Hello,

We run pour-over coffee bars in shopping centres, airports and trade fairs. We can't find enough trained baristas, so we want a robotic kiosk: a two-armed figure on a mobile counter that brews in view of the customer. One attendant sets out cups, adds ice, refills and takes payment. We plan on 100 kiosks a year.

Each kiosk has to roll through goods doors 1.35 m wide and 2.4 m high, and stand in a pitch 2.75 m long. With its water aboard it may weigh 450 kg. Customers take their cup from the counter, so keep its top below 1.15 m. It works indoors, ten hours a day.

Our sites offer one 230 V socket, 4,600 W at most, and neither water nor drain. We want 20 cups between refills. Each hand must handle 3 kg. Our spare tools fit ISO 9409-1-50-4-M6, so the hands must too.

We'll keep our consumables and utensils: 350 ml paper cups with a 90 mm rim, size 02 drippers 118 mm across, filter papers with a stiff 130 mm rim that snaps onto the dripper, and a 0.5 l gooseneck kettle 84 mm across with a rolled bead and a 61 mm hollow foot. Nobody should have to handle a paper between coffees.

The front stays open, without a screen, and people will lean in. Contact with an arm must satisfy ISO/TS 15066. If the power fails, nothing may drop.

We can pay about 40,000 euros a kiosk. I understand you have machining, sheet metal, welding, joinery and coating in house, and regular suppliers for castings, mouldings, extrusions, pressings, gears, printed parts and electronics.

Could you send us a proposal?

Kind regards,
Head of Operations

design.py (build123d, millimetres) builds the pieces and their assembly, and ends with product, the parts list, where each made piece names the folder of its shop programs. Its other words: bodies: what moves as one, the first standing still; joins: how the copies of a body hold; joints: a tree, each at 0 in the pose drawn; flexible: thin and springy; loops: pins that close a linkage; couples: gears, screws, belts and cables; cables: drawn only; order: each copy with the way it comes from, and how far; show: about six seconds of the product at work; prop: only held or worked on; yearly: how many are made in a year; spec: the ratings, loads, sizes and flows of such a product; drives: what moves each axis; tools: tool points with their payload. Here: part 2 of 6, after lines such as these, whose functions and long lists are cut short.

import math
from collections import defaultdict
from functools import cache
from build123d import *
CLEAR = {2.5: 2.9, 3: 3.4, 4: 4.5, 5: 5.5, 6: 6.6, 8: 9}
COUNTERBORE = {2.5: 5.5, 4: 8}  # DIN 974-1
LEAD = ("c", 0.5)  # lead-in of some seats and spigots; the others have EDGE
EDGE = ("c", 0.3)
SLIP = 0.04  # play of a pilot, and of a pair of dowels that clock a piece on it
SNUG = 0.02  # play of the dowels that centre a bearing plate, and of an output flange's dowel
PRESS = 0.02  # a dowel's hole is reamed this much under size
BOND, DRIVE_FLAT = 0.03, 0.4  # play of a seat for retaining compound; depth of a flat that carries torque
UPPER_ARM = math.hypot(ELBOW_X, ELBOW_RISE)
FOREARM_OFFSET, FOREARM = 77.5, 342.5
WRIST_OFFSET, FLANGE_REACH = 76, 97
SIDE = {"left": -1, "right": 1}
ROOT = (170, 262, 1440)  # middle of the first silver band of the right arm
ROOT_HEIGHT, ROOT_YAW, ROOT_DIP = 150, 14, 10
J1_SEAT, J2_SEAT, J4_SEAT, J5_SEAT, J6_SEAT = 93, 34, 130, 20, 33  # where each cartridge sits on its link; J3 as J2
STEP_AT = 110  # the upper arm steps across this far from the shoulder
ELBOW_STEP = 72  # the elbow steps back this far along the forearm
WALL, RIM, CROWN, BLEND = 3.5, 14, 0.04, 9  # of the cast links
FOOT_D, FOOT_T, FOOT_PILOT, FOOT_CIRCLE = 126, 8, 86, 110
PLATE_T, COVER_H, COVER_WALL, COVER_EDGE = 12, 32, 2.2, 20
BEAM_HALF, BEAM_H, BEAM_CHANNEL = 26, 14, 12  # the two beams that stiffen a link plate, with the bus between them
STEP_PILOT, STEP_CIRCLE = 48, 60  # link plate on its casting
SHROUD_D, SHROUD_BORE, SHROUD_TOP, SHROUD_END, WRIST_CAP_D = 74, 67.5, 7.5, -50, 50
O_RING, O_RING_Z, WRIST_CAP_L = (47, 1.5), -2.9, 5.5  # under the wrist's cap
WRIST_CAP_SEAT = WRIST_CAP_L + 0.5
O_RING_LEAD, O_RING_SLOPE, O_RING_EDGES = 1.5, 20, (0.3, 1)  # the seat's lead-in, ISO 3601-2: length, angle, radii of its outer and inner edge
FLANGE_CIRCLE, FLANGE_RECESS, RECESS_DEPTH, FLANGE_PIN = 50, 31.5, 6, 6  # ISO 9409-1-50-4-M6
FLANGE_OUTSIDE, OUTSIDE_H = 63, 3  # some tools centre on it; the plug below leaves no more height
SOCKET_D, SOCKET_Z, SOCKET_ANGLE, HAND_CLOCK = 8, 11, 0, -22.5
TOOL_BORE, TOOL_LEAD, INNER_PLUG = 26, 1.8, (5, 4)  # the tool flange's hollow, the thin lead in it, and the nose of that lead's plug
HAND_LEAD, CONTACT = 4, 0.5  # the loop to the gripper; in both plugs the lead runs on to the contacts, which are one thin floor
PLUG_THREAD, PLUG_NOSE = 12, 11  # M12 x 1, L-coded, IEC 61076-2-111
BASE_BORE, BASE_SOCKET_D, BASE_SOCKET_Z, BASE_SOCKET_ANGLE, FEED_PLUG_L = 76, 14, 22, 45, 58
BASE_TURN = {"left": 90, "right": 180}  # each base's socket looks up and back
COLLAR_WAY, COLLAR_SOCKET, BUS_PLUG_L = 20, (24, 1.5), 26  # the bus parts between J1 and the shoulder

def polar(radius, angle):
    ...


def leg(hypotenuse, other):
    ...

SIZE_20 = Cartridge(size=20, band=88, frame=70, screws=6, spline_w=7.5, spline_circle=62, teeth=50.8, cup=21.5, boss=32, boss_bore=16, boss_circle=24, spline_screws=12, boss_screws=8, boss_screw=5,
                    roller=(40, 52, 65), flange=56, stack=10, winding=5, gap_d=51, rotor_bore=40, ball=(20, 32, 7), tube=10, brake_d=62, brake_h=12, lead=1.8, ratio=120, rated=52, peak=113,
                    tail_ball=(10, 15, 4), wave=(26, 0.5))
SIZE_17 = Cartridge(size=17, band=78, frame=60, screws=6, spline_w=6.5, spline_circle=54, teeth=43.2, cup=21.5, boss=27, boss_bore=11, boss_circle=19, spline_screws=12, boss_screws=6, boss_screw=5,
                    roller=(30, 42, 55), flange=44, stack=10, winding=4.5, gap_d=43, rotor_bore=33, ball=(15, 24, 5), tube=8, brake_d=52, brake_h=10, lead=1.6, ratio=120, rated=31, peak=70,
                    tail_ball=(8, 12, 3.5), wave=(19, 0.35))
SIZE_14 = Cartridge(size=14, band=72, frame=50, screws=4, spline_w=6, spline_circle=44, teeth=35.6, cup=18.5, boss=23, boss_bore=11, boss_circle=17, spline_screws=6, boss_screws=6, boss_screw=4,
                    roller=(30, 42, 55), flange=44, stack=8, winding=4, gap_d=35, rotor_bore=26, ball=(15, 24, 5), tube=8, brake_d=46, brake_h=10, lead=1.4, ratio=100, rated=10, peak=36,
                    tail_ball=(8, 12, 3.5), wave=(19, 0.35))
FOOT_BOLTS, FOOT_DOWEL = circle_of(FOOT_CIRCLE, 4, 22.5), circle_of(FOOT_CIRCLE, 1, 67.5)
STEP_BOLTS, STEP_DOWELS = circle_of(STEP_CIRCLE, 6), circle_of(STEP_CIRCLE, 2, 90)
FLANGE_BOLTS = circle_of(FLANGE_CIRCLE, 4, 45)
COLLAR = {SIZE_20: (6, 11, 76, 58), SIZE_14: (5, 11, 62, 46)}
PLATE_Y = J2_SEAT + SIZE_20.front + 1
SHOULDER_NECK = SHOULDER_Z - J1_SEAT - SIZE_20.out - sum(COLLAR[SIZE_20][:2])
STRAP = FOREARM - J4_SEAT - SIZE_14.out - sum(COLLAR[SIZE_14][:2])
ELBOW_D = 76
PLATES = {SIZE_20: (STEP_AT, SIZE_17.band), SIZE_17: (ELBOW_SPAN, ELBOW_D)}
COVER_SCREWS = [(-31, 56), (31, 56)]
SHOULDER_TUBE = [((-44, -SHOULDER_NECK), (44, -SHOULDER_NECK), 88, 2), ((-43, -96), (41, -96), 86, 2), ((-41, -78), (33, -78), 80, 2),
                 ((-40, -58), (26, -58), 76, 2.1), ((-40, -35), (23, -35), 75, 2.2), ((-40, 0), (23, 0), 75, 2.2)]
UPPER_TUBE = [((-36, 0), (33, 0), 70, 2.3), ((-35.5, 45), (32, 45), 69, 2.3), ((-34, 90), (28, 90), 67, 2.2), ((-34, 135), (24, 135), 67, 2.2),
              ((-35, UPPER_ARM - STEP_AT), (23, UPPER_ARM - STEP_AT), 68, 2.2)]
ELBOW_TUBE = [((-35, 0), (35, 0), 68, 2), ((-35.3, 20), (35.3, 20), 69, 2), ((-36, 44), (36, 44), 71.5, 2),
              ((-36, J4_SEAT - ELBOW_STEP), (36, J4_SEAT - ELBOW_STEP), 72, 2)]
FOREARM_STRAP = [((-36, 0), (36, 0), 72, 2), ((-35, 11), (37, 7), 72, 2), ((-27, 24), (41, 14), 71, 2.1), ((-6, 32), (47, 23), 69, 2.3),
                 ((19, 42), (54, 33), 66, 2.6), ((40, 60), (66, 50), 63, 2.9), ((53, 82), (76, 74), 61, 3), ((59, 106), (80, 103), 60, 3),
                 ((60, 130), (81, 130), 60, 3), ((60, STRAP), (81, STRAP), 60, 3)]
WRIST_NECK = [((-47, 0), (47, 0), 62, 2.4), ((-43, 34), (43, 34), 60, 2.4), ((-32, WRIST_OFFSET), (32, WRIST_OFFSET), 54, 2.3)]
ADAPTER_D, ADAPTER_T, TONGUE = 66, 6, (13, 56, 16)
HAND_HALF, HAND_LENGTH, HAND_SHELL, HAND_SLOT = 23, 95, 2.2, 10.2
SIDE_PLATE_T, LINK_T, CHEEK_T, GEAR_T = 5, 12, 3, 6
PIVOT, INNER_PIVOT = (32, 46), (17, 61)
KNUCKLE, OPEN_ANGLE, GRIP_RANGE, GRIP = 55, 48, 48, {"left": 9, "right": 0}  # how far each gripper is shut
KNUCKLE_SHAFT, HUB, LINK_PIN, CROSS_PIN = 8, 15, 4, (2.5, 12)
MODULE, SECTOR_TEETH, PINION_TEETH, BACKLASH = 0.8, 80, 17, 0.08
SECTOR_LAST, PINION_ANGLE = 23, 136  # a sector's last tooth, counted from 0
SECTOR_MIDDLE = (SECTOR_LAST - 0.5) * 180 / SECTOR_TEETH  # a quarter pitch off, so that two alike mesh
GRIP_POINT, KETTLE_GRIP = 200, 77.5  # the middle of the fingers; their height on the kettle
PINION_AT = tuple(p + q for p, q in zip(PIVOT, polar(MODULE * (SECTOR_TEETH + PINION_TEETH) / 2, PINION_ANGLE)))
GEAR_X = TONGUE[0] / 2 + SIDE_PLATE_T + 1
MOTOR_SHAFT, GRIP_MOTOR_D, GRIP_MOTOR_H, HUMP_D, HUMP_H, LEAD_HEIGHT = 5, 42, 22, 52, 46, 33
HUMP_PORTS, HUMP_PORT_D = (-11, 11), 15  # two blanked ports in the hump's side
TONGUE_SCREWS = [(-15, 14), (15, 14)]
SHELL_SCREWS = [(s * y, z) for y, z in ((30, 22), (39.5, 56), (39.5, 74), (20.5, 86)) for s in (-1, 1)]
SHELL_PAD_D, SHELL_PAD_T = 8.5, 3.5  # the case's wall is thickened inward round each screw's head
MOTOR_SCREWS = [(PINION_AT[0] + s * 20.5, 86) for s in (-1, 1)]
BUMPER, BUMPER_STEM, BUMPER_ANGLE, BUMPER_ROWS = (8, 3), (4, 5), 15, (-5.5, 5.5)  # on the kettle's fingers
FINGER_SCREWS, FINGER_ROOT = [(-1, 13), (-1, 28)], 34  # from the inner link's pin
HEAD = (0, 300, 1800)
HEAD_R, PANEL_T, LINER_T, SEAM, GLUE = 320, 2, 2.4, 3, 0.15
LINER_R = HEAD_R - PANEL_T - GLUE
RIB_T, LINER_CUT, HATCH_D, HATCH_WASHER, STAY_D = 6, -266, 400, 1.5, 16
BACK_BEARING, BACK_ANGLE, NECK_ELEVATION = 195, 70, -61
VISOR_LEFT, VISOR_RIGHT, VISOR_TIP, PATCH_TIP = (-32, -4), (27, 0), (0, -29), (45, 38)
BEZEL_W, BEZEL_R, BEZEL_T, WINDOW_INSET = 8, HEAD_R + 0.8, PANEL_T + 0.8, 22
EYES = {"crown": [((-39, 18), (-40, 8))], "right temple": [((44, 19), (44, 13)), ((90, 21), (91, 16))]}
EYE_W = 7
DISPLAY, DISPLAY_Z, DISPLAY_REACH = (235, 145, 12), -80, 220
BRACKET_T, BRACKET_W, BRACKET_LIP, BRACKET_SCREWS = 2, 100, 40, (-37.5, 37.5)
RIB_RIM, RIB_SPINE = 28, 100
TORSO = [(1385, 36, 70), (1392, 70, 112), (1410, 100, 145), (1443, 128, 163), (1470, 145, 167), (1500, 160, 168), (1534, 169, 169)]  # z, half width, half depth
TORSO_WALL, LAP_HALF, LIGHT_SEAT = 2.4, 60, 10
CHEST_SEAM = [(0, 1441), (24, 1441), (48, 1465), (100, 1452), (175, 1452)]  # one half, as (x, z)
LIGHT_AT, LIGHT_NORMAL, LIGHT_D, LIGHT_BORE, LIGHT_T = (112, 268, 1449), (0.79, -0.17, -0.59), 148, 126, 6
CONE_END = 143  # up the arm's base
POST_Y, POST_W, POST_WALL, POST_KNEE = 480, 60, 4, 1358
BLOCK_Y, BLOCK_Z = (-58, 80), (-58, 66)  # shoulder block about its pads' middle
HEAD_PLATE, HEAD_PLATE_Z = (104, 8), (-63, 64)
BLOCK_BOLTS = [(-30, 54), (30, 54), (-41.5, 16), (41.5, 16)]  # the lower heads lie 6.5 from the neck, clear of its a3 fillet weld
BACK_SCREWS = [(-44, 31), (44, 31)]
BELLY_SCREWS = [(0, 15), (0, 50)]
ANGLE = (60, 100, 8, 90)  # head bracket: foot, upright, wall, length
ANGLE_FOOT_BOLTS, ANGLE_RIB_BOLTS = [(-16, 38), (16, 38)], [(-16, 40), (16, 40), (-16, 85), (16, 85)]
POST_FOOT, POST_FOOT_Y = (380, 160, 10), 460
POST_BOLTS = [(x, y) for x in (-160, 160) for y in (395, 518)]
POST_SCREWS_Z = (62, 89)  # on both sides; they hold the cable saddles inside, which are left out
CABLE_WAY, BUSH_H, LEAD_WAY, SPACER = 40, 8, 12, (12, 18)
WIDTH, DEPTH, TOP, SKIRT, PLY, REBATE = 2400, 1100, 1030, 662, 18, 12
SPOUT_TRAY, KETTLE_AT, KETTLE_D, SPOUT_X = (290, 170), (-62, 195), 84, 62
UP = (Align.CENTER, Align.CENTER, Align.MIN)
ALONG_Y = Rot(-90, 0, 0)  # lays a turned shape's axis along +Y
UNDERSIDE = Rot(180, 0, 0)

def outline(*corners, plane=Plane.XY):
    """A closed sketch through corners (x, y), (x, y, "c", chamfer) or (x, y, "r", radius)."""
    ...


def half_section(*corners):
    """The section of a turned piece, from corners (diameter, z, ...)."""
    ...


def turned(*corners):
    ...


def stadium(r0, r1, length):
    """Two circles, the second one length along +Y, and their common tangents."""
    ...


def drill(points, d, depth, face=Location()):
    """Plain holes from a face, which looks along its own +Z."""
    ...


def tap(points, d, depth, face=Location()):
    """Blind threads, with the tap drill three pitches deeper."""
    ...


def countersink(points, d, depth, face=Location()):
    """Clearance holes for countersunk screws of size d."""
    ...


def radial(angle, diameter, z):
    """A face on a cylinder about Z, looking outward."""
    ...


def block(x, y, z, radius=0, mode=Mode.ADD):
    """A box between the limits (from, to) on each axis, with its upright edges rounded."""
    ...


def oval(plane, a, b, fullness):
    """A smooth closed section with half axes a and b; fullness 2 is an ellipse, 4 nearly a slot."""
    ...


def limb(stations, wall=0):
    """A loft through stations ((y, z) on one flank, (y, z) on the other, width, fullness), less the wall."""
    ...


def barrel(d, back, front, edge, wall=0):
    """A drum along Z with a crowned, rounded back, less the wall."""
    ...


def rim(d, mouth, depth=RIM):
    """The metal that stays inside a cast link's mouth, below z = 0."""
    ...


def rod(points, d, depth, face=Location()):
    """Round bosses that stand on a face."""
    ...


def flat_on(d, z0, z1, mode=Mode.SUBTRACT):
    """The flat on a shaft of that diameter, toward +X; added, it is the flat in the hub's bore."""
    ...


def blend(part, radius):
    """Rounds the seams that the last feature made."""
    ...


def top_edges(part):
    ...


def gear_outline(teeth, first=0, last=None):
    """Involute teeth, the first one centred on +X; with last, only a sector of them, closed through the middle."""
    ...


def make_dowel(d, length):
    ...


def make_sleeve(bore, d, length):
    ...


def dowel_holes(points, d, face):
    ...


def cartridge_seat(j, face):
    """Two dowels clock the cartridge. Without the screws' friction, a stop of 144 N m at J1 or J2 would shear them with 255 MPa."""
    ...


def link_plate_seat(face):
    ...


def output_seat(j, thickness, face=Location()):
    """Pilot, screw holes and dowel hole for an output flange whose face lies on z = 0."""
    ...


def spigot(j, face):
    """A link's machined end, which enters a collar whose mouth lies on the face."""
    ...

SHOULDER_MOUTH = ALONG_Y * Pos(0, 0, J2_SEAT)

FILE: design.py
SHOULDER_SPIGOT = Pos(0, 0, -SHOULDER_NECK)


@cache
def shoulder_body(wall=0):
    """The shoulder's skin, or with a wall the room inside it. The origin is where J1 and J2 cross."""
    with BuildPart() as body:
        add(ALONG_Y * barrel(SIZE_20.band, -44, J2_SEAT, 24, wall))
        add(limb(SHOULDER_TUBE, wall))
        if wall:
            add(SHOULDER_MOUTH * rim(SIZE_20.band, SIZE_20.case_d), mode=Mode.SUBTRACT)
            add(SHOULDER_SPIGOT * UNDERSIDE * rim(SIZE_20.band, COLLAR[SIZE_20][3], 1), mode=Mode.SUBTRACT)
        else:
            blend(body, BLEND)
    return body.part


@cache
def make_shoulder():
    with BuildPart() as link:
        add(shoulder_body())
        add(shoulder_body(WALL), mode=Mode.SUBTRACT)
        cartridge_seat(SIZE_20, SHOULDER_MOUTH)
        spigot(SIZE_20, SHOULDER_SPIGOT)
    return link.part


STEP_MOUTH = ALONG_Y * Pos(0, 0, PLATE_Y)
UPPER_MOUTH = Pos(0, 0, UPPER_ARM - STEP_AT) * ALONG_Y * Pos(0, 0, J2_SEAT)


@cache
def upper_arm_body(wall=0):
    """The origin is on the step's axis; Z points to the elbow."""
    d = SIZE_17.band
    with BuildPart() as body:
        add(limb(UPPER_TUBE, wall))
        add([ALONG_Y * barrel(d, -39, PLATE_Y, 22, wall), Pos(0, 0, UPPER_ARM - STEP_AT) * ALONG_Y * barrel(d, -40, J2_SEAT, 22, wall)])
        if wall:
            add([STEP_MOUTH * rim(d, STEP_PILOT, 8), UPPER_MOUTH * rim(d, SIZE_17.case_d)], mode=Mode.SUBTRACT)
        else:
            blend(body, BLEND)
    return body.part


@cache
def make_upper_arm():
    with BuildPart() as link:
        add(upper_arm_body())
        add(upper_arm_body(WALL), mode=Mode.SUBTRACT)
        link_plate_seat(STEP_MOUTH)
        cartridge_seat(SIZE_17, UPPER_MOUTH)
    return link.part


ELBOW_MOUTH = Pos(0, 0, J4_SEAT - ELBOW_STEP)
ELBOW_TURN = math.degrees(math.atan2(FOREARM_OFFSET, ELBOW_STEP))  # of the elbow's plate against the forearm


@cache
def elbow_body(wall=0):
    """The origin is where the step's axis crosses J4; Z points to the wrist."""
    with BuildPart() as body:
        add(ALONG_Y * barrel(ELBOW_D, -39, PLATE_Y, 22, wall))
        add(limb(ELBOW_TUBE, wall))
        if wall:
            add([STEP_MOUTH * rim(ELBOW_D, STEP_PILOT, 8), ELBOW_MOUTH * rim(SIZE_14.band, SIZE_14.case_d, 10)], mode=Mode.SUBTRACT)
        else:
            blend(body, BLEND)
    return body.part


@cache
def make_elbow():
    with BuildPart() as link:
        add(elbow_body())
        add(elbow_body(WALL), mode=Mode.SUBTRACT)
        link_plate_seat(STEP_MOUTH * Rot(0, 0, -ELBOW_TURN))
        cartridge_seat(SIZE_14, ELBOW_MOUTH)
    return link.part


FOREARM_MOUTH = Pos(0, J5_SEAT, STRAP) * Rot(90, 0, 0)


@cache
def forearm_body(wall=0):
    """The origin is in the mouth of J4's collar; Z points to the wrist."""
    with BuildPart() as body:
        add(FOREARM_MOUTH * barrel(SIZE_14.band, -63, 0, 16, wall))
        add(limb(FOREARM_STRAP, wall))
        if wall:
            add([FOREARM_MOUTH * rim(SIZE_14.band, SIZE_14.case_d, 10), UNDERSIDE * rim(SIZE_14.band, COLLAR[SIZE_14][3], 1)], mode=Mode.SUBTRACT)
        else:
            blend(body, 7)
    return body.part


@cache
def make_forearm():
    with BuildPart() as link:
        add(forearm_body())
        add(forearm_body(WALL), mode=Mode.SUBTRACT)
        cartridge_seat(SIZE_14, FOREARM_MOUTH)
        spigot(SIZE_14, Location())
    return link.part


WRIST_FLANGE = Rot(90, 0, 0) * Pos(0, 0, SIZE_14.out - J5_SEAT)  # J5's output face
WRIST_MOUTH = Pos(WRIST_OFFSET, 0, -J6_SEAT) * UNDERSIDE
WRIST_CAP_MOUTH = Pos(0, SHROUD_END, 0) * Rot(90, 0, 0)
WRIST_WEB = 6


@cache
def wrist_body(wall=0):
    """The origin is where J4 and J5 cross; J6 lies along -Z."""
    j, web = SIZE_14, J5_SEAT - SIZE_14.out - WRIST_WEB
    with BuildPart() as body:
        add(Rot(0, 90, 0) * limb(WRIST_NECK, wall))
        split(bisect_by=Plane.XZ.offset(wall + 1.5 - SHROUD_TOP), keep=Keep.TOP)
        if wall:
            add(ALONG_Y * turned((0, web), (SHROUD_D - 18, web), (SHROUD_D, web + 5), (SHROUD_D, SHROUD_TOP), (0, SHROUD_TOP)), mode=Mode.SUBTRACT)
            rod([(0, 0)], WRIST_CAP_D - 4, web - SHROUD_END, ALONG_Y * Pos(0, 0, SHROUD_END))
        else:
            add(ALONG_Y * turned((0, SHROUD_END), (SHROUD_D - 4, SHROUD_END, "r", 8), (SHROUD_D, 0), (SHROUD_D - 0.4, SHROUD_TOP), (0, SHROUD_TOP)))
        add(WRIST_MOUTH * barrel(j.band, -69, 0, 14, wall))
        if wall:
            add(WRIST_MOUTH * rim(j.band, j.case_d, 10), mode=Mode.SUBTRACT)
    return body.part


def wrist_cap_seat():
    """The section of the bore that the O-ring seals in, with its lead-in, which the cap's rim hides."""
    mouth, (outer, inner) = WRIST_CAP_D + 2 * O_RING_LEAD * math.tan(math.radians(O_RING_SLOPE)), O_RING_EDGES
    return half_section((0, -WRIST_CAP_SEAT), (WRIST_CAP_D, -WRIST_CAP_SEAT), (WRIST_CAP_D, -O_RING_LEAD, "r", inner), (mouth, 0, "r", outer), (mouth + 1, 0), (mouth + 1, 1), (0, 1))


@cache
def make_wrist():
    j = SIZE_14
    with BuildPart() as link:
        add(wrist_body())
        add(wrist_body(WALL), mode=Mode.SUBTRACT)
        drill([(0, 0)], SHROUD_BORE, SHROUD_TOP + j.front + 1 - J5_SEAT, ALONG_Y * Pos(0, 0, SHROUD_TOP))
        revolve(WRIST_CAP_MOUTH * wrist_cap_seat(), Axis.Y, mode=Mode.SUBTRACT)
        output_seat(j, WRIST_WEB, WRIST_FLANGE)
        drill([(0, 0)], 20, WRIST_WEB, WRIST_FLANGE * Pos(0, 0, WRIST_WEB))
        cartridge_seat(j, WRIST_MOUTH)
    return link.part


@cache
def make_wrist_cap():
    d, groove, low, high = WRIST_CAP_D - 0.1, WRIST_CAP_D - 1.6 * O_RING[1], O_RING_Z - 1, O_RING_Z + 1  # the O-ring is squeezed by a fifth
    with BuildPart() as cap:
        revolve(half_section((d - 6, -WRIST_CAP_L), (d, -WRIST_CAP_L, *EDGE), (d, low), (groove, low), (groove, high), (d, high), (d, 0), (d + 3, 0), (d + 3, 1.6, "c", 1), (0, 1.6), (0, 0),
                             (d - 6, 0)), Axis.Z)
    return cap.part


@cache
def make_link_plate(j):
    """Carries a link from a joint's flange across to its casting. The origin is on the flange's face."""
    span, far_d = PLATES[j]
    low, high, gap = -j.pilot, PLATE_T - j.pilot, COVER_WALL + 0.3
    with BuildPart() as plate:
        extrude(Pos(0, 0, low) * stadium(j.band / 2 - gap, far_d / 2 - gap, span), PLATE_T)
        add(Pos(0, span, low) * turned((0, -3), (STEP_PILOT - SLIP, -3, *LEAD), (STEP_PILOT - SLIP, 0), (0, 0)))
        block((-BEAM_HALF, BEAM_HALF), (6, span + 8), (high, high + BEAM_H), 2)
        for half, ends, radius in ((19, (-26, 26), 6.5), (20.5, (span - 32, span + 32), 6.5), (BEAM_CHANNEL / 2, (0, span), 0)):  # room for both bolt circles and the bus
            block((-half, half), ends, (high, high + BEAM_H), radius, mode=Mode.SUBTRACT)
        output_seat(j, high)
        drill([(0, 0)], 20, high, Pos(0, 0, high))
        drill([(0, span)], STEP_PILOT - 8, PLATE_T + 3, Pos(0, 0, high))
        drill(STEP_BOLTS, CLEAR[4], PLATE_T, Pos(0, span, high))
        drill(STEP_BOLTS, 7.5, 4, Pos(0, span, high))
        drill(STEP_DOWELS, 4 + SLIP, PLATE_T, Pos(0, span, high))
        drill(COVER_SCREWS, CLEAR[3], PLATE_T, Pos(0, 0, high))
        drill(COVER_SCREWS, 6, 3, Pos(0, 0, low) * UNDERSIDE * Rot(0, 0, 180))
    return plate.part


def cover_body(j, wall):
    span, far_d = PLATES[j]
    with BuildPart() as body:
        extrude(stadium(j.band / 2 - wall, far_d / 2 - wall, span), COVER_H - wall)
        fillet(top_edges(body), COVER_EDGE - wall)
    return body.part


@cache
def make_link_cover(j):
    with BuildPart() as cover:
        add(cover_body(j, 0))
        add(cover_body(j, COVER_WALL), mode=Mode.SUBTRACT)
        with BuildPart() as bosses:
            rod(COVER_SCREWS, 7.5, COVER_H, Pos(0, 0, PLATE_T))
            add(cover_body(j, COVER_WALL / 2), mode=Mode.INTERSECT)
        drill(COVER_SCREWS, 2.3, 12, Pos(0, 0, PLATE_T + 12))
    return cover.part


TOOL_FACE = FLANGE_REACH - J6_SEAT - SIZE_14.out
TOOL_SOCKET, TOOL_SOCKET_L = radial(SOCKET_ANGLE, SIZE_14.band - 2, SOCKET_Z), (SIZE_14.band - 2 - TOOL_BORE) / 2


@cache
def make_tool_flange():
    j = SIZE_14
    with BuildPart() as flange:  # ISO 9409-1-50-4-M6
        revolve(half_section((j.flange + SLIP, -j.pilot, *EDGE), (j.band, -j.pilot, *EDGE), (j.band, TOOL_FACE - OUTSIDE_H, *EDGE),
                             (FLANGE_OUTSIDE - SLIP, TOOL_FACE - OUTSIDE_H), (FLANGE_OUTSIDE - SLIP, TOOL_FACE, *LEAD), (FLANGE_RECESS, TOOL_FACE, *EDGE),
                             (FLANGE_RECESS, TOOL_FACE - RECESS_DEPTH), (TOOL_BORE, TOOL_FACE - RECESS_DEPTH), (TOOL_BORE, 0), (j.flange + SLIP, 0)), Axis.Z)
        face = Pos(0, 0, TOOL_FACE)
        drill(j.out_bolts, CLEAR[4], TOOL_FACE, face)
        drill(j.out_bolts, COUNTERBORE[4], TOOL_FACE - 6, face)
        drill(j.dowel, 3 + SNUG, 7, Pos(0, 0, 7))
        tap(FLANGE_BOLTS, 6, 10, face * Rot(0, 0, HAND_CLOCK))
        drill([(FLANGE_CIRCLE / 2, 0)], FLANGE_PIN, 8, face * Rot(0, 0, HAND_CLOCK))
        mouth = TOOL_SOCKET * Pos(0, 0, 1)
        for d, depth in ((10.5, 1), (SOCKET_D, 25)):
            drill([(0, 0)], d, depth, mouth)
    return flange.part


# ---------------------------------------------------------------- grippers

FLAT = Location(Plane.YZ)  # a flat piece's X, Y and Z lie along the hand's Y, Z and X
CHEEK_PIN = (PIVOT[0] - INNER_PIVOT[0], PIVOT[1] - INNER_PIVOT[1])  # the knuckle's pin, from the inner link's
KETTLE_CENTRE = tuple(c - p - q for c, p, q in zip((0, GRIP_POINT), INNER_PIVOT, polar(KNUCKLE, OPEN_ANGLE + GRIP["left"])))  # likewise
BUMPER_SEAT = KETTLE_D / 2 + BUMPER[1] - 0.4  # the rubber is squeezed by 0.4
BUMPERS = [Pos(*KETTLE_CENTRE) * radial(s * BUMPER_ANGLE, 2 * BUMPER_SEAT, z) for s in (-1, 1) for z in BUMPER_ROWS]


@cache
def make_bumper():
    (d, high), (stem, length) = BUMPER, BUMPER_STEM
    with BuildPart() as bumper:
        revolve(half_section((0, length), (stem, length, *LEAD), (stem, 0), (d, 0), (d, -high, *LEAD), (0, -high)), Axis.Z)
    return bumper.part


@cache
def make_hand_adapter():
    thick, wide, high = TONGUE
    with BuildPart() as adapter:
        Cylinder(ADAPTER_D / 2, ADAPTER_T, align=UP)
        add(turned((0, -3), (FLANGE_RECESS - SLIP, -3, *EDGE), (FLANGE_RECESS - SLIP, 0), (0, 0)))
        block((-thick / 2, thick / 2), (-wide / 2, wide / 2), (ADAPTER_T, ADAPTER_T + high), 3)
        countersink(FLANGE_BOLTS, 6, ADAPTER_T, Pos(0, 0, ADAPTER_T))
        drill([(FLANGE_CIRCLE / 2, 0)], FLANGE_PIN - PRESS, ADAPTER_T, Pos(0, 0, ADAPTER_T))
        drill(TONGUE_SCREWS, 4, thick, FLAT * Pos(0, 0, thick / 2))
    return adapter.part


@cache
def make_side_plate():
    with BuildPart() as plate:
        extrude(outline((-33, ADAPTER_T, "r", 3), (33, ADAPTER_T, "r", 3), (43, 46, "r", 20), (43, 80, "r", 4), (26, 91, "r", 4), (-26, 91, "r", 4),
                        (-43, 80, "r", 4), (-43, 46, "r", 20)), SIDE_PLATE_T)
        face = Pos(0, 0, SIDE_PLATE_T)
        drill([(s * PIVOT[0], PIVOT[1]) for s in (-1, 1)], KNUCKLE_SHAFT + 2, SIDE_PLATE_T, face)
        drill([(s * INNER_PIVOT[0], INNER_PIVOT[1]) for s in (-1, 1)], LINK_PIN - PRESS, SIDE_PLATE_T, face)
        countersink(TONGUE_SCREWS, 4, SIDE_PLATE_T, face)
        drill(SHELL_SCREWS, 2.5, SIDE_PLATE_T, face)
        drill(MOTOR_SCREWS, 3, SIDE_PLATE_T, face)
    return plate.part


def cross_hole(angle, z):
    """For the spring pin through a hub and its shaft."""
    drill([(0, 0)], CROSS_PIN[0], 2 * HUB, radial(angle, 2 * HUB, z))


@cache
def make_knuckle():
    """Along +Y from its shaft."""
    with BuildPart() as bar:
        extrude(stadium(HUB / 2, 6, KNUCKLE), LINK_T)
        drill([(0, 0)], KNUCKLE_SHAFT, LINK_T, Pos(0, 0, LINK_T))
        drill([(0, KNUCKLE)], LINK_PIN + 0.05, LINK_T, Pos(0, 0, LINK_T))
        cross_hole(0, LINK_T / 2)
    return bar.part


@cache
def make_inner_link():
    with BuildPart() as bar:
        extrude(stadium(4.5, 4.5, KNUCKLE), LINK_T)
        drill([(0, 0), (0, KNUCKLE)], LINK_PIN + 0.05, LINK_T, Pos(0, 0, LINK_T))
    return bar.part


def knuckle_shaft_section():
    d, inner, end = KNUCKLE_SHAFT - SLIP, TONGUE[0] / 2 + SIDE_PLATE_T, GEAR_X + GEAR_T
    return half_section((0, -inner), (d, -inner, *EDGE), (d, GEAR_X), (d - 1, GEAR_X), (d - 1, end, *EDGE), (0, end))


@cache
def make_knuckle_shaft():
    with BuildPart() as shaft:
        revolve(knuckle_shaft_section(), Axis.Z)
        cross_hole(0, 0)
        cross_hole(90, GEAR_X + GEAR_T / 2)
    return shaft.part


@cache
def make_knuckle_bush():
    d = KNUCKLE_SHAFT
    with BuildPart() as bush:
        revolve(half_section((d, -0.4), (d + 5, -0.4), (d + 5, 0), (d + 2.03, 0), (d + 2.03, SIDE_PLATE_T, *EDGE), (d, SIDE_PLATE_T)), Axis.Z)
    return bush.part


@cache
def make_sector():
    with BuildPart() as sector:
        with BuildSketch():
            add(gear_outline(SECTOR_TEETH, 0, SECTOR_LAST))
            Circle(HUB / 2)
            Circle((KNUCKLE_SHAFT - 1) / 2, mode=Mode.SUBTRACT)
        extrude(amount=GEAR_T)
        cross_hole(SECTOR_MIDDLE + 90, GEAR_T / 2)
    return sector.part


@cache
def make_pinion():
    with BuildPart() as pinion:
        extrude(gear_outline(PINION_TEETH), GEAR_T)
        drill([(0, 0)], MOTOR_SHAFT, GEAR_T, Pos(0, 0, GEAR_T))
        flat_on(MOTOR_SHAFT, 0, GEAR_T, Mode.ADD)
    return pinion.part


@cache
def make_grip_motor():
    """Flat gear motor with its driver. The origin is on its axis, on the side plate."""
    face = GEAR_T + 2.5
    screws = [(y - PINION_AT[0], z - PINION_AT[1]) for y, z in MOTOR_SCREWS]
    with BuildPart() as motor:
        revolve(half_section((MOTOR_SHAFT + 0.2, face), (GRIP_MOTOR_D, face), (GRIP_MOTOR_D, face + GRIP_MOTOR_H, "c", 3), (0, face + GRIP_MOTOR_H), (0, face + 6), (MOTOR_SHAFT + 0.2, face + 6)), Axis.Z)
        for half, high in ((13, face), (screws[1][0] + 3.5, 3)):
            block((-half, half), (screws[0][1] - 3.5, screws[0][1] + 3.5), (0, high), 2)
        drill(screws, CLEAR[3], 3, Pos(0, 0, 3))
    return motor.part


@cache
def make_grip_motor_shaft():
    with BuildPart() as shaft:
        add(make_dowel(MOTOR_SHAFT - BOND, GEAR_T + 7.4))
        flat_on(MOTOR_SHAFT - BOND, 0, GEAR_T)
    return shaft.part


@cache
def make_cheek():
    """One of the two black plates that carry a finger. The origin is on the inner link's pin."""
    (x0, y0), (x1, y1) = CHEEK_PIN, FINGER_SCREWS[1]
    with BuildPart() as cheek:
        extrude(outline((x0, y0 - 8.5, "r", 5), (x0 + 8.5, y0, "r", 5), (x1 + 8, 6, "r", 6), (x1 + 6, y1 + 5, "r", 4), (x1 - 6, y1 + 5, "r", 4), (x1 - 8, 0.5, "r", 5)), CHEEK_T)
        drill([(0, 0), CHEEK_PIN], LINK_PIN - PRESS, CHEEK_T, Pos(0, 0, CHEEK_T))
        drill(FINGER_SCREWS, CLEAR[3], CHEEK_T, Pos(0, 0, CHEEK_T))
    return cheek.part


def finger_root():
    """The part of a finger between the cheeks. X is outward, Y along the finger, from the inner link's pin."""
    block((-9, 7), (7, FINGER_ROOT), (-TONGUE[0] / 2, TONGUE[0] / 2))
    drill(FINGER_SCREWS, CLEAR[3], TONGUE[0], Pos(0, 0, TONGUE[0] / 2))


@cache
def make_kettle_finger():
    with BuildPart() as finger:
        x, y = KETTLE_CENTRE[0] + BUMPER_SEAT / polar(1, BUMPER_ANGLE)[0], KETTLE_CENTRE[1]
        lip = x - 22 * math.tan(math.radians(BUMPER_ANGLE))
        extrude(outline((-9, FINGER_ROOT), (7, FINGER_ROOT), (7, 48), (13, 56, "r", 12), (14, 96), (8, y + 22, "r", 4), (lip, y + 22, "r", 2), (x, y), (lip, y - 22), (-9, 60)), 10, both=True)
        for seat in BUMPERS:
            drill([(0, 0)], BUMPER_STEM[0] - 0.3, BUMPER_STEM[1] + 1, seat * UNDERSIDE)
        finger_root()
    return finger.part

@cache
def make_dripper_finger():
    with BuildPart() as finger:
        extrude(outline((-9, FINGER_ROOT), (7, FINGER_ROOT), (9, 52), (30, 74, "r", 8), (30, 138, "r", 4), (-9, 138, "r", 3), (-9, 76), (-5, 62), (-6, 44)), 19, both=True)
        with BuildSketch(Plane.YZ):  # the shank is slimmer than the pad
            Polygon((30, -9), (62, -9), (76, -19), (138, -19), (138, 19), (76, 19), (62, 9), (30, 9), align=None)
        extrude(amount=40, both=True, mode=Mode.INTERSECT)
        block((-6, 27), (81, 134), (-16, 16), 3, mode=Mode.SUBTRACT)  # the pad is hollow, with a way out for the powder
        drill([(10, y) for y in (88, 127)], 5, 4, Pos(0, 0, 19))
        finger_root()
    return finger.part


def hand_body(wall):
    with BuildPart() as body:
        extrude(outline((wall - 37, ADAPTER_T + 0.3 + wall, "r", 8 - wall), (37 - wall, ADAPTER_T + 0.3 + wall, "r", 8 - wall), (48 - wall, 46, "r", 40),
                        (48 - wall, HAND_LENGTH - wall, "r", 14 - wall), (wall - 48, HAND_LENGTH - wall, "r", 14 - wall), (wall - 48, 46, "r", 40)), HAND_HALF - wall)
        fillet(top_edges(body), 5 - wall)
    return body.part


def hand_shell(screws):
    """Half of the white case, with the slot that the links swing in."""
    plate = TONGUE[0] / 2 + SIDE_PLATE_T
    add(hand_body(0))
    add(hand_body(HAND_SHELL), mode=Mode.SUBTRACT)
    block((-60, 60), (42, 110), (0, HAND_SLOT), mode=Mode.SUBTRACT)
    block((-35, 35), (0, ADAPTER_T + 7), (0, plate + 0.3), mode=Mode.SUBTRACT)
    rod(screws, 6, HAND_HALF - plate - 1, Pos(0, 0, plate))
    rod(screws, SHELL_PAD_D, SHELL_PAD_T - 1, Pos(0, 0, HAND_HALF - SHELL_PAD_T))
    drill(screws, CLEAR[2.5], HAND_HALF, Pos(0, 0, HAND_HALF))
    drill(screws, COUNTERBORE[2.5], 2, Pos(0, 0, HAND_HALF))


HUMP_SCREWS = SHELL_SCREWS[:2] + SHELL_SCREWS[4:6]


@cache
def make_hand_face():
    with BuildPart() as shell:
        hand_shell(SHELL_SCREWS)
    return shell.part


@cache
def make_hand_back():
    with BuildPart() as shell:
        hand_shell(HUMP_SCREWS)
        add(Pos(*PINION_AT) * turned((0, HAND_HALF - 3.5), (HUMP_D, HAND_HALF - 3.5), (HUMP_D - 2, HUMP_H, "r", 8), (0, HUMP_H)))
        ports, side = [(0, y) for y in HUMP_PORTS], Pos(*PINION_AT) * radial(180, HUMP_D + 2, LEAD_HEIGHT)
        rod(ports, HUMP_PORT_D, HUMP_D / 2, side * Pos(0, 0, -HUMP_D / 2))
        drill(ports, HUMP_PORT_D - 3, 1, side)
        add(Pos(*PINION_AT) * turned((0, 0), (HUMP_D - 4, 0), (HUMP_D - 6, HUMP_H - 2, "r", 6), (0, HUMP_H - 2)), mode=Mode.SUBTRACT)
        drill([(0, 0)], 5.5, 8, Pos(PINION_AT[0], PINION_AT[1] - HUMP_D / 2 - 1, LEAD_HEIGHT) * Rot(90, 0, 0))  # for the lead from the tool flange
    return shell.part


@cache
def make_tool_socket():
    with BuildPart() as socket:
        revolve(half_section((0, -TOOL_SOCKET_L), (SOCKET_D - 0.4, -TOOL_SOCKET_L, *EDGE), (SOCKET_D - 0.4, -9), (SOCKET_D + SLIP, -8), (SOCKET_D + SLIP, 0), (10, 0), (10, 4),
                             (SOCKET_D, 4), (SOCKET_D, 2), (0, 2)), Axis.Z)
        drill([(0, 0)], *INNER_PLUG, Pos(0, 0, -TOOL_SOCKET_L) * UNDERSIDE)
    return socket.part


@cache
def make_tool_plug():
    with BuildPart() as plug:
        revolve(half_section((0, 2), (SOCKET_D, 2), (SOCKET_D, 4), (10, 4), (10, 12), (8.5, 12), (8.5, 22, "c", 1), (HAND_LEAD, 22), (HAND_LEAD, 2 + CONTACT), (0, 2 + CONTACT)), Axis.Z)
    return plug.part


@cache
def make_inner_plug():
    """On the lead from J6's board; z = 0 lies on the tool socket's back."""
    d, nose = INNER_PLUG
    with BuildPart() as plug:
        revolve(half_section((0, -nose), (d, -nose, *EDGE), (d, 0), (d + 1, 0), (d + 1, 7, *LEAD), (TOOL_LEAD, 7), (TOOL_LEAD, CONTACT - nose), (0, CONTACT - nose)), Axis.Z)
    return plug.part


def keyed_nose(z):
    """An M12 socket's threaded shell, with its key; the pins are left out"""
    rod([(0, 0)], PLUG_THREAD, PLUG_NOSE, Pos(0, 0, z))
    drill([(0, 0)], 9, PLUG_NOSE - 2, Pos(0, 0, z + PLUG_NOSE))
    block((3.5, 5), (-0.7, 0.7), (z, z + PLUG_NOSE))


@cache
def make_base_socket():
    with BuildPart() as socket:
        revolve(half_section((0, -8), (BASE_SOCKET_D + SLIP, -8, *LEAD), (BASE_SOCKET_D + SLIP, 0), (BASE_SOCKET_D + 3, 0), (BASE_SOCKET_D + 3, 2), (0, 2)), Axis.Z)
        keyed_nose(2)
    return socket.part


@cache
def make_collar_socket():
    (wide, thick), high = COLLAR_SOCKET, COLLAR[SIZE_20][0] + 1
    with BuildPart() as socket:
        revolve(half_section((0, 0), (wide, 0), (wide, thick), (COLLAR_WAY - 0.2, thick), (COLLAR_WAY - 0.2, high, *LEAD), (0, high)), Axis.Z)
        keyed_nose(high)
    return socket.part


@cache
def make_round_plug(d, length):
    with BuildPart() as plug:
        revolve(half_section((0, PLUG_NOSE + 1), (PLUG_THREAD, PLUG_NOSE + 1), (PLUG_THREAD, 0), (d, 0, *LEAD), (d, length - 8), (d - 6, length), (0, length)), Axis.Z)
    return plug.part


# ---------------------------------------------------------------- head


def bearing(azimuth, elevation):
    (across, up), (front, right) = polar(1, elevation), polar(1, azimuth)
    return Vector(right * across, -front * across, up)


def back_seam(start, end):
    """Points on the seam round the back of the head, by the clock from the top, positive to the right."""
    pole, up = bearing(BACK_BEARING, 0), Vector(0, 0, 1)
    (along, out), clock = polar(1, BACK_ANGLE), [polar(1, start + (end - start) * k / 6) for k in range(7)]
    return [pole * along + (up * c + up.cross(pole) * -s) * out for c, s in clock]


def back_point(clock):
    return back_seam(clock, clock)[0]


def seam(*places):
    return [p if isinstance(p, Vector) else bearing(*p) for p in places]


def neck_seam(start, end):
    return seam(*[(start + (end - start) * k / 6, NECK_ELEVATION) for k in range(7)])


NECK_CLOCK = math.degrees(math.acos(polar(1, NECK_ELEVATION)[1] / polar(1, BACK_ANGLE)[1]))
NECK_HALF = math.degrees(math.acos(polar(1, BACK_ANGLE)[0] / polar(1, NECK_ELEVATION)[0]))
NECK_RIGHT, NECK_LEFT, NECK_CHIN = BACK_BEARING - NECK_HALF, BACK_BEARING + NECK_HALF - 360, -85
# Seams that run out from the visor's corners, and the visor's own sides
LEFT_BROW = seam(VISOR_LEFT, (-49, -3), (-73, -1), back_point(-90))
RIGHT_BROW = seam(VISOR_RIGHT, (47, 3), (78, 8), (102, 9), back_point(80))
LEFT_RISE = seam(VISOR_LEFT, (-46, 8), (-71, 22), back_point(-60))
RIGHT_RISE = seam(VISOR_RIGHT, (35, 14), (40, 24), PATCH_TIP)
PATCH_TOP = seam(PATCH_TIP, (60, 58), back_point(22))
PATCH_FOOT = seam(PATCH_TIP, (66, 46), (92, 50), back_point(38))
LEFT_JAW = seam(VISOR_TIP, (-12, -37), (-32, -46), (-60, -55), (NECK_CHIN, NECK_ELEVATION))
RIGHT_JAW = seam(VISOR_TIP, (23, -38), (60, -46), (112, -46), back_point(139))
VISOR = [seam(VISOR_LEFT, (-17, -17), VISOR_TIP), seam(VISOR_TIP, (15, -15), VISOR_RIGHT), seam(VISOR_RIGHT, (-2, -3), VISOR_LEFT)]
# Each panel: the way it is drawn from its tool, and its seams, anticlockwise from outside
PANELS = {
    "crown": ((-14, 55), [VISOR[2][::-1], RIGHT_RISE, PATCH_TOP, back_seam(22, -60), LEFT_RISE[::-1]]),
    "left temple": ((-63, 14), [LEFT_RISE, back_seam(-60, -90), LEFT_BROW[::-1]]),
    "right temple": ((73, 27), [RIGHT_BROW, back_seam(80, 38), PATCH_FOOT[::-1], RIGHT_RISE[::-1]]),
    "patch": ((84, 58), [PATCH_FOOT, back_seam(38, 22), PATCH_TOP[::-1]]),
    "left cheek": ((-57, -33), [LEFT_BROW, back_seam(-90, -NECK_CLOCK), neck_seam(NECK_LEFT, NECK_CHIN), LEFT_JAW[::-1], VISOR[0][::-1]]),
    "right cheek": ((69, -20), [RIGHT_JAW, back_seam(139, 80), RIGHT_BROW[::-1], VISOR[1][::-1]]),
    "chin": ((35, -66), [LEFT_JAW, neck_seam(NECK_CHIN, NECK_RIGHT), back_seam(NECK_CLOCK, 139), RIGHT_JAW[::-1]]),
    "visor": ((-2, -13), VISOR),
}


def facing(azimuth, elevation):
    """The frame of a formed piece in the head: its Z looks that way."""
    return Plane((0, 0, 0), x_dir=bearing(azimuth + 90, 0), z_dir=bearing(azimuth, elevation))


def trim_line(seams, plane, inset, radius=HEAD_R - PANEL_T):
    """The outline that is trimmed along the plane's Z: the seams, moved inward over the ball."""
    curves = [Edge.make_spline(points) for points in seams]
    inward = lambda curve, u: (curve @ u).cross(curve % u).normalized()
    flat = lambda point, shift: tuple(plane.to_local_coords((point.normalized() * radius + shift * inset).normalized() * radius))[:2]
    corners = []
    for before, after in zip(curves[-1:] + curves, curves):
        a, b = inward(before, 1), inward(after, 0)
        corners.append((flat(after @ 0, (a + b) / (1 + a.dot(b))), 2 * inset * (a - b).length / (a + b).length))
    with BuildSketch() as shape:
        with BuildLine():
            for curve, (start, lost), (end, lost_end) in zip(curves, corners, corners[1:] + corners):
                steps = [u for k in range(1, 14) if lost < (u := k / 14) * curve.length * radius < curve.length * radius - lost_end]
                Spline(start, *[flat(curve @ u, inward(curve, u)) for u in steps], end)
        make_face()
    return shape.sketch


def dome(radius, thickness):
    """Half a hollow ball about Z."""
    with BuildSketch(Plane.XZ, mode=Mode.PRIVATE) as section:
        Circle(radius)
        Circle(radius - thickness, mode=Mode.SUBTRACT)
        Rectangle(radius + 1, radius + 1, align=Align.MIN, mode=Mode.INTERSECT)
    revolve(section.sketch, Axis.Z)


def eye_slots(panel):
    plane = facing(*PANELS[panel][0])
    return [[tuple(plane.to_local_coords(bearing(*end) * HEAD_R))[:2] for end in eye] for eye in EYES.get(panel, [])]


def visor_line(plane, inset, corner):
    with BuildSketch() as shape:
        add(trim_line(VISOR, plane, inset))
        fillet(shape.vertices(), corner)
    return shape.sketch


def panel_line(panel):
    pull, seams = PANELS[panel]
    if panel == "visor":
        return visor_line(facing(*pull), SEAM / 2 + BEZEL_W + 0.5, 3.4)
    return trim_line(seams, facing(*pull), SEAM / 2)


@cache
def make_head_panel(panel):
    with BuildPart() as shell:
        dome(HEAD_R, PANEL_T)
        extrude(panel_line(panel), HEAD_R + 1, dir=(0, 0, 1), mode=Mode.INTERSECT)
        for a, b in eye_slots(panel):
            with BuildSketch():
                SlotCenterPoint(((a[0] + b[0]) / 2, (a[1] + b[1]) / 2), b, EYE_W)
            extrude(amount=HEAD_R + 1, mode=Mode.SUBTRACT)
    return shell.part


HATCH_SCREW = Location(facing(180, 0)) * Pos(0, 0, leg(HEAD_R, CLEAR[6] / 2))
STAY_L = round(leg(HEAD_R - PANEL_T, STAY_D / 2) - RIB_T / 2, 1)


@cache
def make_head_stay():
    with BuildPart() as stay:  # from the rib's middle to the hatch
        Cylinder(STAY_D / 2, STAY_L, align=UP)
        for end in (UNDERSIDE, Pos(0, 0, STAY_L)):
            tap([(0, 0)], 6, 16, end)
    return stay.part


@cache
def make_head_back():
    """The hatch through which the display is changed."""
    with BuildPart() as shell:
        dome(HEAD_R, PANEL_T)
        block((-HEAD_R, HEAD_R), (polar(HEAD_R - SEAM / 2, NECK_ELEVATION)[1], HEAD_R), (polar(HEAD_R, BACK_ANGLE)[0] + SEAM / 2, HEAD_R + 1), mode=Mode.INTERSECT)
        drill([(0, 0)], CLEAR[6], 2 * PANEL_T, Location(facing(BACK_BEARING, 0)).inverse() * HATCH_SCREW * Pos(0, 0, 1))
    return shell.part


def bezel_lines():
    plane = facing(*PANELS["visor"][0])
    return trim_line(VISOR, plane, SEAM / 2 - 1), visor_line(plane, SEAM / 2 + BEZEL_W - 0.3, 4.2)


@cache
def make_bezel():
    outside, opening = bezel_lines()
    with BuildPart() as bezel:
        dome(BEZEL_R, BEZEL_T)
        extrude(outside, BEZEL_R + 1, dir=(0, 0, 1), mode=Mode.INTERSECT)
        extrude(opening, BEZEL_R + 1, dir=(0, 0, 1), mode=Mode.SUBTRACT)
    return bezel.part


def window_line():
    return visor_line(facing(0, 0), WINDOW_INSET, 6)


@cache
def make_liner(front):
    """The black ball under the panels, which shows in the seams. The back half is open under the hatch"""
    with BuildPart() as liner:
        dome(LINER_R, LINER_T)
        block((-HEAD_R, HEAD_R), (LINER_CUT, HEAD_R), (RIB_T / 2 + 0.1, HEAD_R if front else leg(LINER_R, HATCH_D / 2)), mode=Mode.INTERSECT)
        if front:
            extrude(window_line(), HEAD_R, dir=(0, 0, 1), mode=Mode.SUBTRACT)
    return liner.part


def arm_mount(side):
    """The frame of an arm's foot on the shoulder block."""
    s = SIDE[side]
    axis = bearing(s * (90 - ROOT_YAW), -ROOT_DIP)
    return Location(Plane(Vector(s * ROOT[0], *ROOT[1:]) - axis * ROOT_HEIGHT, x_dir=bearing(-s * ROOT_YAW, 0), z_dir=axis))


CHEST = Pos(0, arm_mount("right").position.Y, arm_mount("right").position.Z)  # between the arms' feet
PADS = [CHEST.inverse() * arm_mount(side) for side in SIDE]
RIB_BOLTS = [(x, CHEST.position.Z + BLOCK_Z[1] + z - HEAD[2]) for x, z in ANGLE_RIB_BOLTS]
BRACKET_Z = DISPLAY_Z + BRACKET_LIP / 2
BRACKET_BOLTS = [(x, BRACKET_Z + BRACKET_LIP / 2) for x in BRACKET_SCREWS]


@cache
def make_head_rib():
    with BuildPart() as rib:
        with BuildSketch() as shape:
            Circle(LINER_R - RIB_RIM)
            Rectangle(RIB_SPINE, 2 * HEAD_R, mode=Mode.SUBTRACT)
            with Locations((0, LINER_CUT + RIB_RIM)):
                Rectangle(2 * HEAD_R, HEAD_R, align=(Align.CENTER, Align.MAX), mode=Mode.SUBTRACT)
            fillet(shape.vertices(), 15)
        with BuildSketch() as plate:
            Circle(LINER_R - 0.2)
            with Locations((0, LINER_CUT)):
                Rectangle(2 * HEAD_R, HEAD_R, align=(Align.CENTER, Align.MAX), mode=Mode.SUBTRACT)
            add(shape.sketch, mode=Mode.SUBTRACT)
        extrude(plate.sketch, RIB_T)
        drill([*RIB_BOLTS, (0, 0)], CLEAR[6], RIB_T, Pos(0, 0, RIB_T))
        drill(BRACKET_BOLTS, 4, RIB_T, Pos(0, 0, RIB_T))
    return rib.part


@cache
def make_head_angle():
    foot, upright, wall, length = ANGLE
    with BuildPart() as angle:
        extrude(outline((0, 0), (foot, 0), (foot, wall), (wall, wall), (wall, upright), (0, upright), plane=Plane.YZ), length / 2, both=True)
        drill(ANGLE_FOOT_BOLTS, CLEAR[6], wall, Pos(0, 0, wall))
        drill(ANGLE_RIB_BOLTS, CLEAR[6], wall, Rot(90, 0, 0))
    return angle.part


@cache
def make_display_bracket():
    """Z-shaped; the rib is at y = 0 and the display's back at -DISPLAY_REACH."""
    t, lip, reach = BRACKET_T, BRACKET_LIP, DISPLAY_REACH
    with BuildPart() as bracket:
        extrude(outline((0, lip), (-t, lip), (-t, t, "r", t), (-reach, t, "r", 2 * t), (-reach, -lip), (t - reach, -lip), (t - reach, 0, "r", t), (0, 0, "r", 2 * t),
                        plane=Plane.YZ), BRACKET_W / 2, both=True)
        drill([(x, lip / 2) for x in BRACKET_SCREWS], CLEAR[4], t, Pos(0, -t, 0) * Rot(90, 0, 0))
        drill([(x, -lip / 2) for x in BRACKET_SCREWS], CLEAR[4], t, Pos(0, -reach, 0) * Rot(90, 0, 0))
    return bracket.part


@cache
def make_display():
    width, height, depth = DISPLAY
    with BuildPart() as display:
        block((-width / 2, width / 2), (-height / 2, height / 2), (0, depth), 4)
        drill([(x, 0) for x in BRACKET_SCREWS], 4, 8, UNDERSIDE)
    return display.part


# ---------------------------------------------------------------- torso and post

BLOCK_BACK = Pos(0, BLOCK_Y[1], 0) * ALONG_Y * Rot(0, 0, 180)  # its Y is up
HEAD_Y = HEAD[1] - CHEST.position.Y
NECK_RUN = POST_Y - CHEST.position.Y - BLOCK_Y[1] - HEAD_PLATE[1]
NECK_Z = POST_KNEE + NECK_RUN - CHEST.position.Z
HEAD_WAY, BLOCK_WAY = (0, -14), 24  # both feeds and the display's lead rise through the block
BLOCK_WAYS = [(BLOCK_BACK * Pos(0, NECK_Z), BLOCK_Y[1] - 10), (Pos(*HEAD_WAY, BLOCK_Z[1]), BLOCK_Z[1] - 5)]
BELLY_LIE = Rot(15, 0, 0)  # the belly lies flattest so, in the powder bed
ANGLE_TAPS = [(x, HEAD_Y + RIB_T / 2 + y) for x, y in ANGLE_FOOT_BOLTS]


@cache
def make_shoulder_block():
    with BuildPart() as wedge:
        block((-70, 70), BLOCK_Y, BLOCK_Z)
        for pad in PADS:
            split(bisect_by=Plane(pad), keep=Keep.BOTTOM)
        for pad, turn in zip(PADS, BASE_TURN.values()):
            drill([(0, 0)], FOOT_PILOT, 2.5, pad)
            drill([(0, 0)], 50, 36, pad)
            tap(FOOT_BOLTS, 5, 9, pad)
            dowel_holes(FOOT_DOWEL, 4, pad * Rot(0, 0, turn))
        for mouth, depth in BLOCK_WAYS:
            add(mouth * turned((0, 0), (BLOCK_WAY, 0), (BLOCK_WAY, -depth), (0, -depth - 0.3 * BLOCK_WAY)), mode=Mode.SUBTRACT)
        tap(BLOCK_BOLTS, 6, 13, BLOCK_BACK)
        tap(ANGLE_TAPS, 6, 14, Pos(0, 0, BLOCK_Z[1]))
        tap([(x, -y) for x, y in BELLY_SCREWS], 4, 9, Pos(0, 0, BLOCK_Z[0]) * UNDERSIDE)
    return wedge.part


def light_seat(side):
    s = SIDE[side]
    normal = Vector(s * LIGHT_NORMAL[0], *LIGHT_NORMAL[1:])
    return CHEST.inverse() * Location(Plane((s * LIGHT_AT[0], *LIGHT_AT[1:]), x_dir=Vector(0, 0, 1).cross(normal), z_dir=normal))


@cache
def torso_body(wall=0):
    sections = []
    for k, (z, a, b) in enumerate(TORSO):
        below, above = TORSO[max(k - 1, 0)], TORSO[min(k + 1, len(TORSO) - 1)]
        inward, upward = polar(wall, math.degrees(math.atan2(above[1] - below[1], above[0] - below[0])))
        sections.append(oval(Plane((0, HEAD_Y, z + upward - CHEST.position.Z)), a - inward, b - inward, 2))
    with BuildPart() as body:
        loft(sections)
    return body.part


@cache
def torso_shell():
    """The whole skin, with a flat seat for each light ring, before it is parted."""
    with BuildPart() as shell:
        add(torso_body())
        add(torso_body(TORSO_WALL), mode=Mode.SUBTRACT)
        with Locations((0, HEAD_Y, HEAD[2] - CHEST.position.Z)):
            Sphere(HEAD_R + 1, rotation=(90, 0, 0), mode=Mode.SUBTRACT)
        for side in SIDE:
            seat = light_seat(side)
            add(seat * turned((0, 0), (LIGHT_D, 0), (LIGHT_D, -LIGHT_SEAT), (0, -LIGHT_SEAT)))
            add(seat * turned((0, -LIGHT_SEAT - 12), (LIGHT_BORE, -LIGHT_SEAT - 12), (LIGHT_BORE, -2.5), (LIGHT_D - 6, -2.5), (LIGHT_D - 6, 0), (LIGHT_D + 30, 0),
                              (LIGHT_D + 30, 40), (0, 40)), mode=Mode.SUBTRACT)
    return shell.part


def chest_side(lift):
    """All that lies in front of the parting and above the chest's seam, raised by lift."""
    half = [(x, z + lift - CHEST.position.Z) for x, z in CHEST_SEAM[1:]]
    with BuildPart() as room:
        extrude(outline(*[(-x, z) for x, z in half[::-1]], *half, (half[-1][0], 100), (-half[-1][0], 100), plane=Plane.XZ.offset(-HEAD_Y)), 200, dir=(0, -1, 0))
    return room.part


def neck_slot(gap, behind):
    """The slot in the back shell, from the parting to one face of the neck."""
    reach = BLOCK_Y[1] + HEAD_PLATE[1] + NECK_Z + behind * (POST_W / 2 + 2) * math.sqrt(2)
    with BuildPart() as slot:
        extrude(outline((-10, -100), (reach + 100, -100), (reach + 10, -10), (-10, -10), plane=Plane.YZ), POST_W / 2 + 2 + gap, both=True)
    return slot.part


@cache
def make_chest():
    with BuildPart() as panel:
        add(torso_shell())
        add(chest_side(SEAM / 2), mode=Mode.INTERSECT)
    return panel.part


@cache
def make_belly():
    floor = TORSO[0][0] - CHEST.position.Z
    with BuildPart() as panel:
        block((-200, 200), (-200, HEAD_Y), (-100, 100))
        add(neck_slot(0, -1))
        add(torso_shell(), mode=Mode.INTERSECT)
        add(chest_side(-SEAM / 2), mode=Mode.SUBTRACT)
        for wall, low, high in ((TORSO_WALL / 2, -10, -SEAM), (TORSO_WALL + 0.1, -SEAM - 1, 12)):  # the lap that the chest is bonded on
            with BuildPart():
                add(chest_side(low))
                add(chest_side(high), mode=Mode.SUBTRACT)
                block((-LAP_HALF, LAP_HALF), (-200, -100), (-100, 100), mode=Mode.INTERSECT)
                add(torso_body(wall), mode=Mode.INTERSECT)
                add(torso_body(TORSO_WALL + 3), mode=Mode.SUBTRACT)
        rod(BELLY_SCREWS, 13, BLOCK_Z[0] - floor - 1, Pos(0, 0, floor + 1))
        drill(BELLY_SCREWS, CLEAR[4], 30, Pos(0, 0, BLOCK_Z[0]))
        drill(BELLY_SCREWS, 8, 30, Pos(0, 0, BLOCK_Z[0] - 5))
    with BuildPart() as laid:
        add(panel.part, rotation=tuple(BELLY_LIE.orientation))
    return laid.part


@cache
def make_back_shell():
    plate = BLOCK_BACK * Pos(0, 0, HEAD_PLATE[1])
    with BuildPart() as panel:
        add(torso_shell())
        block((-200, 200), (HEAD_Y + 0.5, 200), (-100, 100), mode=Mode.INTERSECT)
        add(neck_slot(0.5, 1), mode=Mode.SUBTRACT)
        with BuildPart():
            rod(BACK_SCREWS, 12, 100, plate)
            add(torso_body(TORSO_WALL / 2), mode=Mode.INTERSECT)
        drill(BACK_SCREWS, CLEAR[4], 5, plate * Pos(0, 0, 5))
        drill(BACK_SCREWS, 8, 100, plate * Pos(0, 0, 105))
    return panel.part


@cache
def make_light_ring():
    return make_sleeve(LIGHT_BORE, LIGHT_D, LIGHT_T)


@cache
def make_led_ring():
    return make_sleeve(LIGHT_BORE + 2, LIGHT_D - 8, 2)


@cache
def make_shoulder_cone(side):
    """From the light ring, on z = 0, to the arm's first band."""
    end = Plane((light_seat(side) * Pos(0, 0, LIGHT_T)).inverse() * CHEST.inverse() * arm_mount(side) * Pos(0, 0, CONE_END))
    across = Plane(end.origin, x_dir=Vector(1, 0, 0) - end.z_dir * end.z_dir.X, z_dir=end.z_dir)
    with BuildPart() as cone:
        for wide, narrow, mode in ((LIGHT_BORE + 10, SIZE_20.band + 6, Mode.ADD), (LIGHT_BORE + 2, SIZE_20.band + 1.5, Mode.SUBTRACT)):
            loft([Face(Wire.make_circle(wide / 2)), Face(Wire.make_circle(narrow / 2, across))], mode=mode)
    return cone.part


def square_tube(width, wall, length, start=0, end=0):
    """Along Z, with its ends mitred about X."""
    reach = width / 2 + 1
    rise = lambda angle: reach * math.tan(math.radians(angle))
    with BuildSketch(Plane.XY.offset(-width), mode=Mode.PRIVATE) as section:
        RectangleRounded(width, width, 2 * wall)
        RectangleRounded(width - 2 * wall, width - 2 * wall, wall, mode=Mode.SUBTRACT)
    extrude(section.sketch, length + 2 * width)
    extrude(outline((-reach, -rise(start)), (reach, rise(start)), (reach, length + rise(end)), (-reach, length - rise(end)), plane=Plane.YZ), reach, both=True, mode=Mode.INTERSECT)


POST_L, NECK_L = POST_KNEE - TOP - POST_FOOT[2], NECK_RUN * math.sqrt(2)
POST_SCREWS = [radial(angle, POST_W, z) for angle in (0, 180) for z in POST_SCREWS_Z]


@cache
def make_post():
    with BuildPart() as post:
        square_tube(POST_W, POST_WALL, POST_L, 0, 22.5)
        for seat in POST_SCREWS:
            drill([(0, 0)], 6, POST_WALL + 1, seat)
    return post.part


@cache
def make_neck():
    with BuildPart() as neck:
        square_tube(POST_W, POST_WALL, NECK_L, -22.5, 45)
    return neck.part


@cache
def make_head_plate():
    width, thick = HEAD_PLATE
    with BuildPart() as plate:
        block((-width / 2, width / 2), HEAD_PLATE_Z, (0, thick), 8)
        for points, d in (([(0, NECK_Z)], CABLE_WAY), (BLOCK_BOLTS, CLEAR[6]), (BACK_SCREWS, 4)):
            drill(points, d, thick, Pos(0, 0, thick))
    return plate.part


@cache
def make_post_foot():
    width, depth, thick = POST_FOOT
    with BuildPart() as plate:
        block((-width / 2, width / 2), (-depth / 2, depth / 2), (0, thick), 20)
        drill([(0, POST_Y - POST_FOOT_Y)], CABLE_WAY, thick, Pos(0, 0, thick))
        drill([(x, y - POST_FOOT_Y) for x, y in POST_BOLTS], CLEAR[8], thick, Pos(0, 0, thick))
    return plate.part
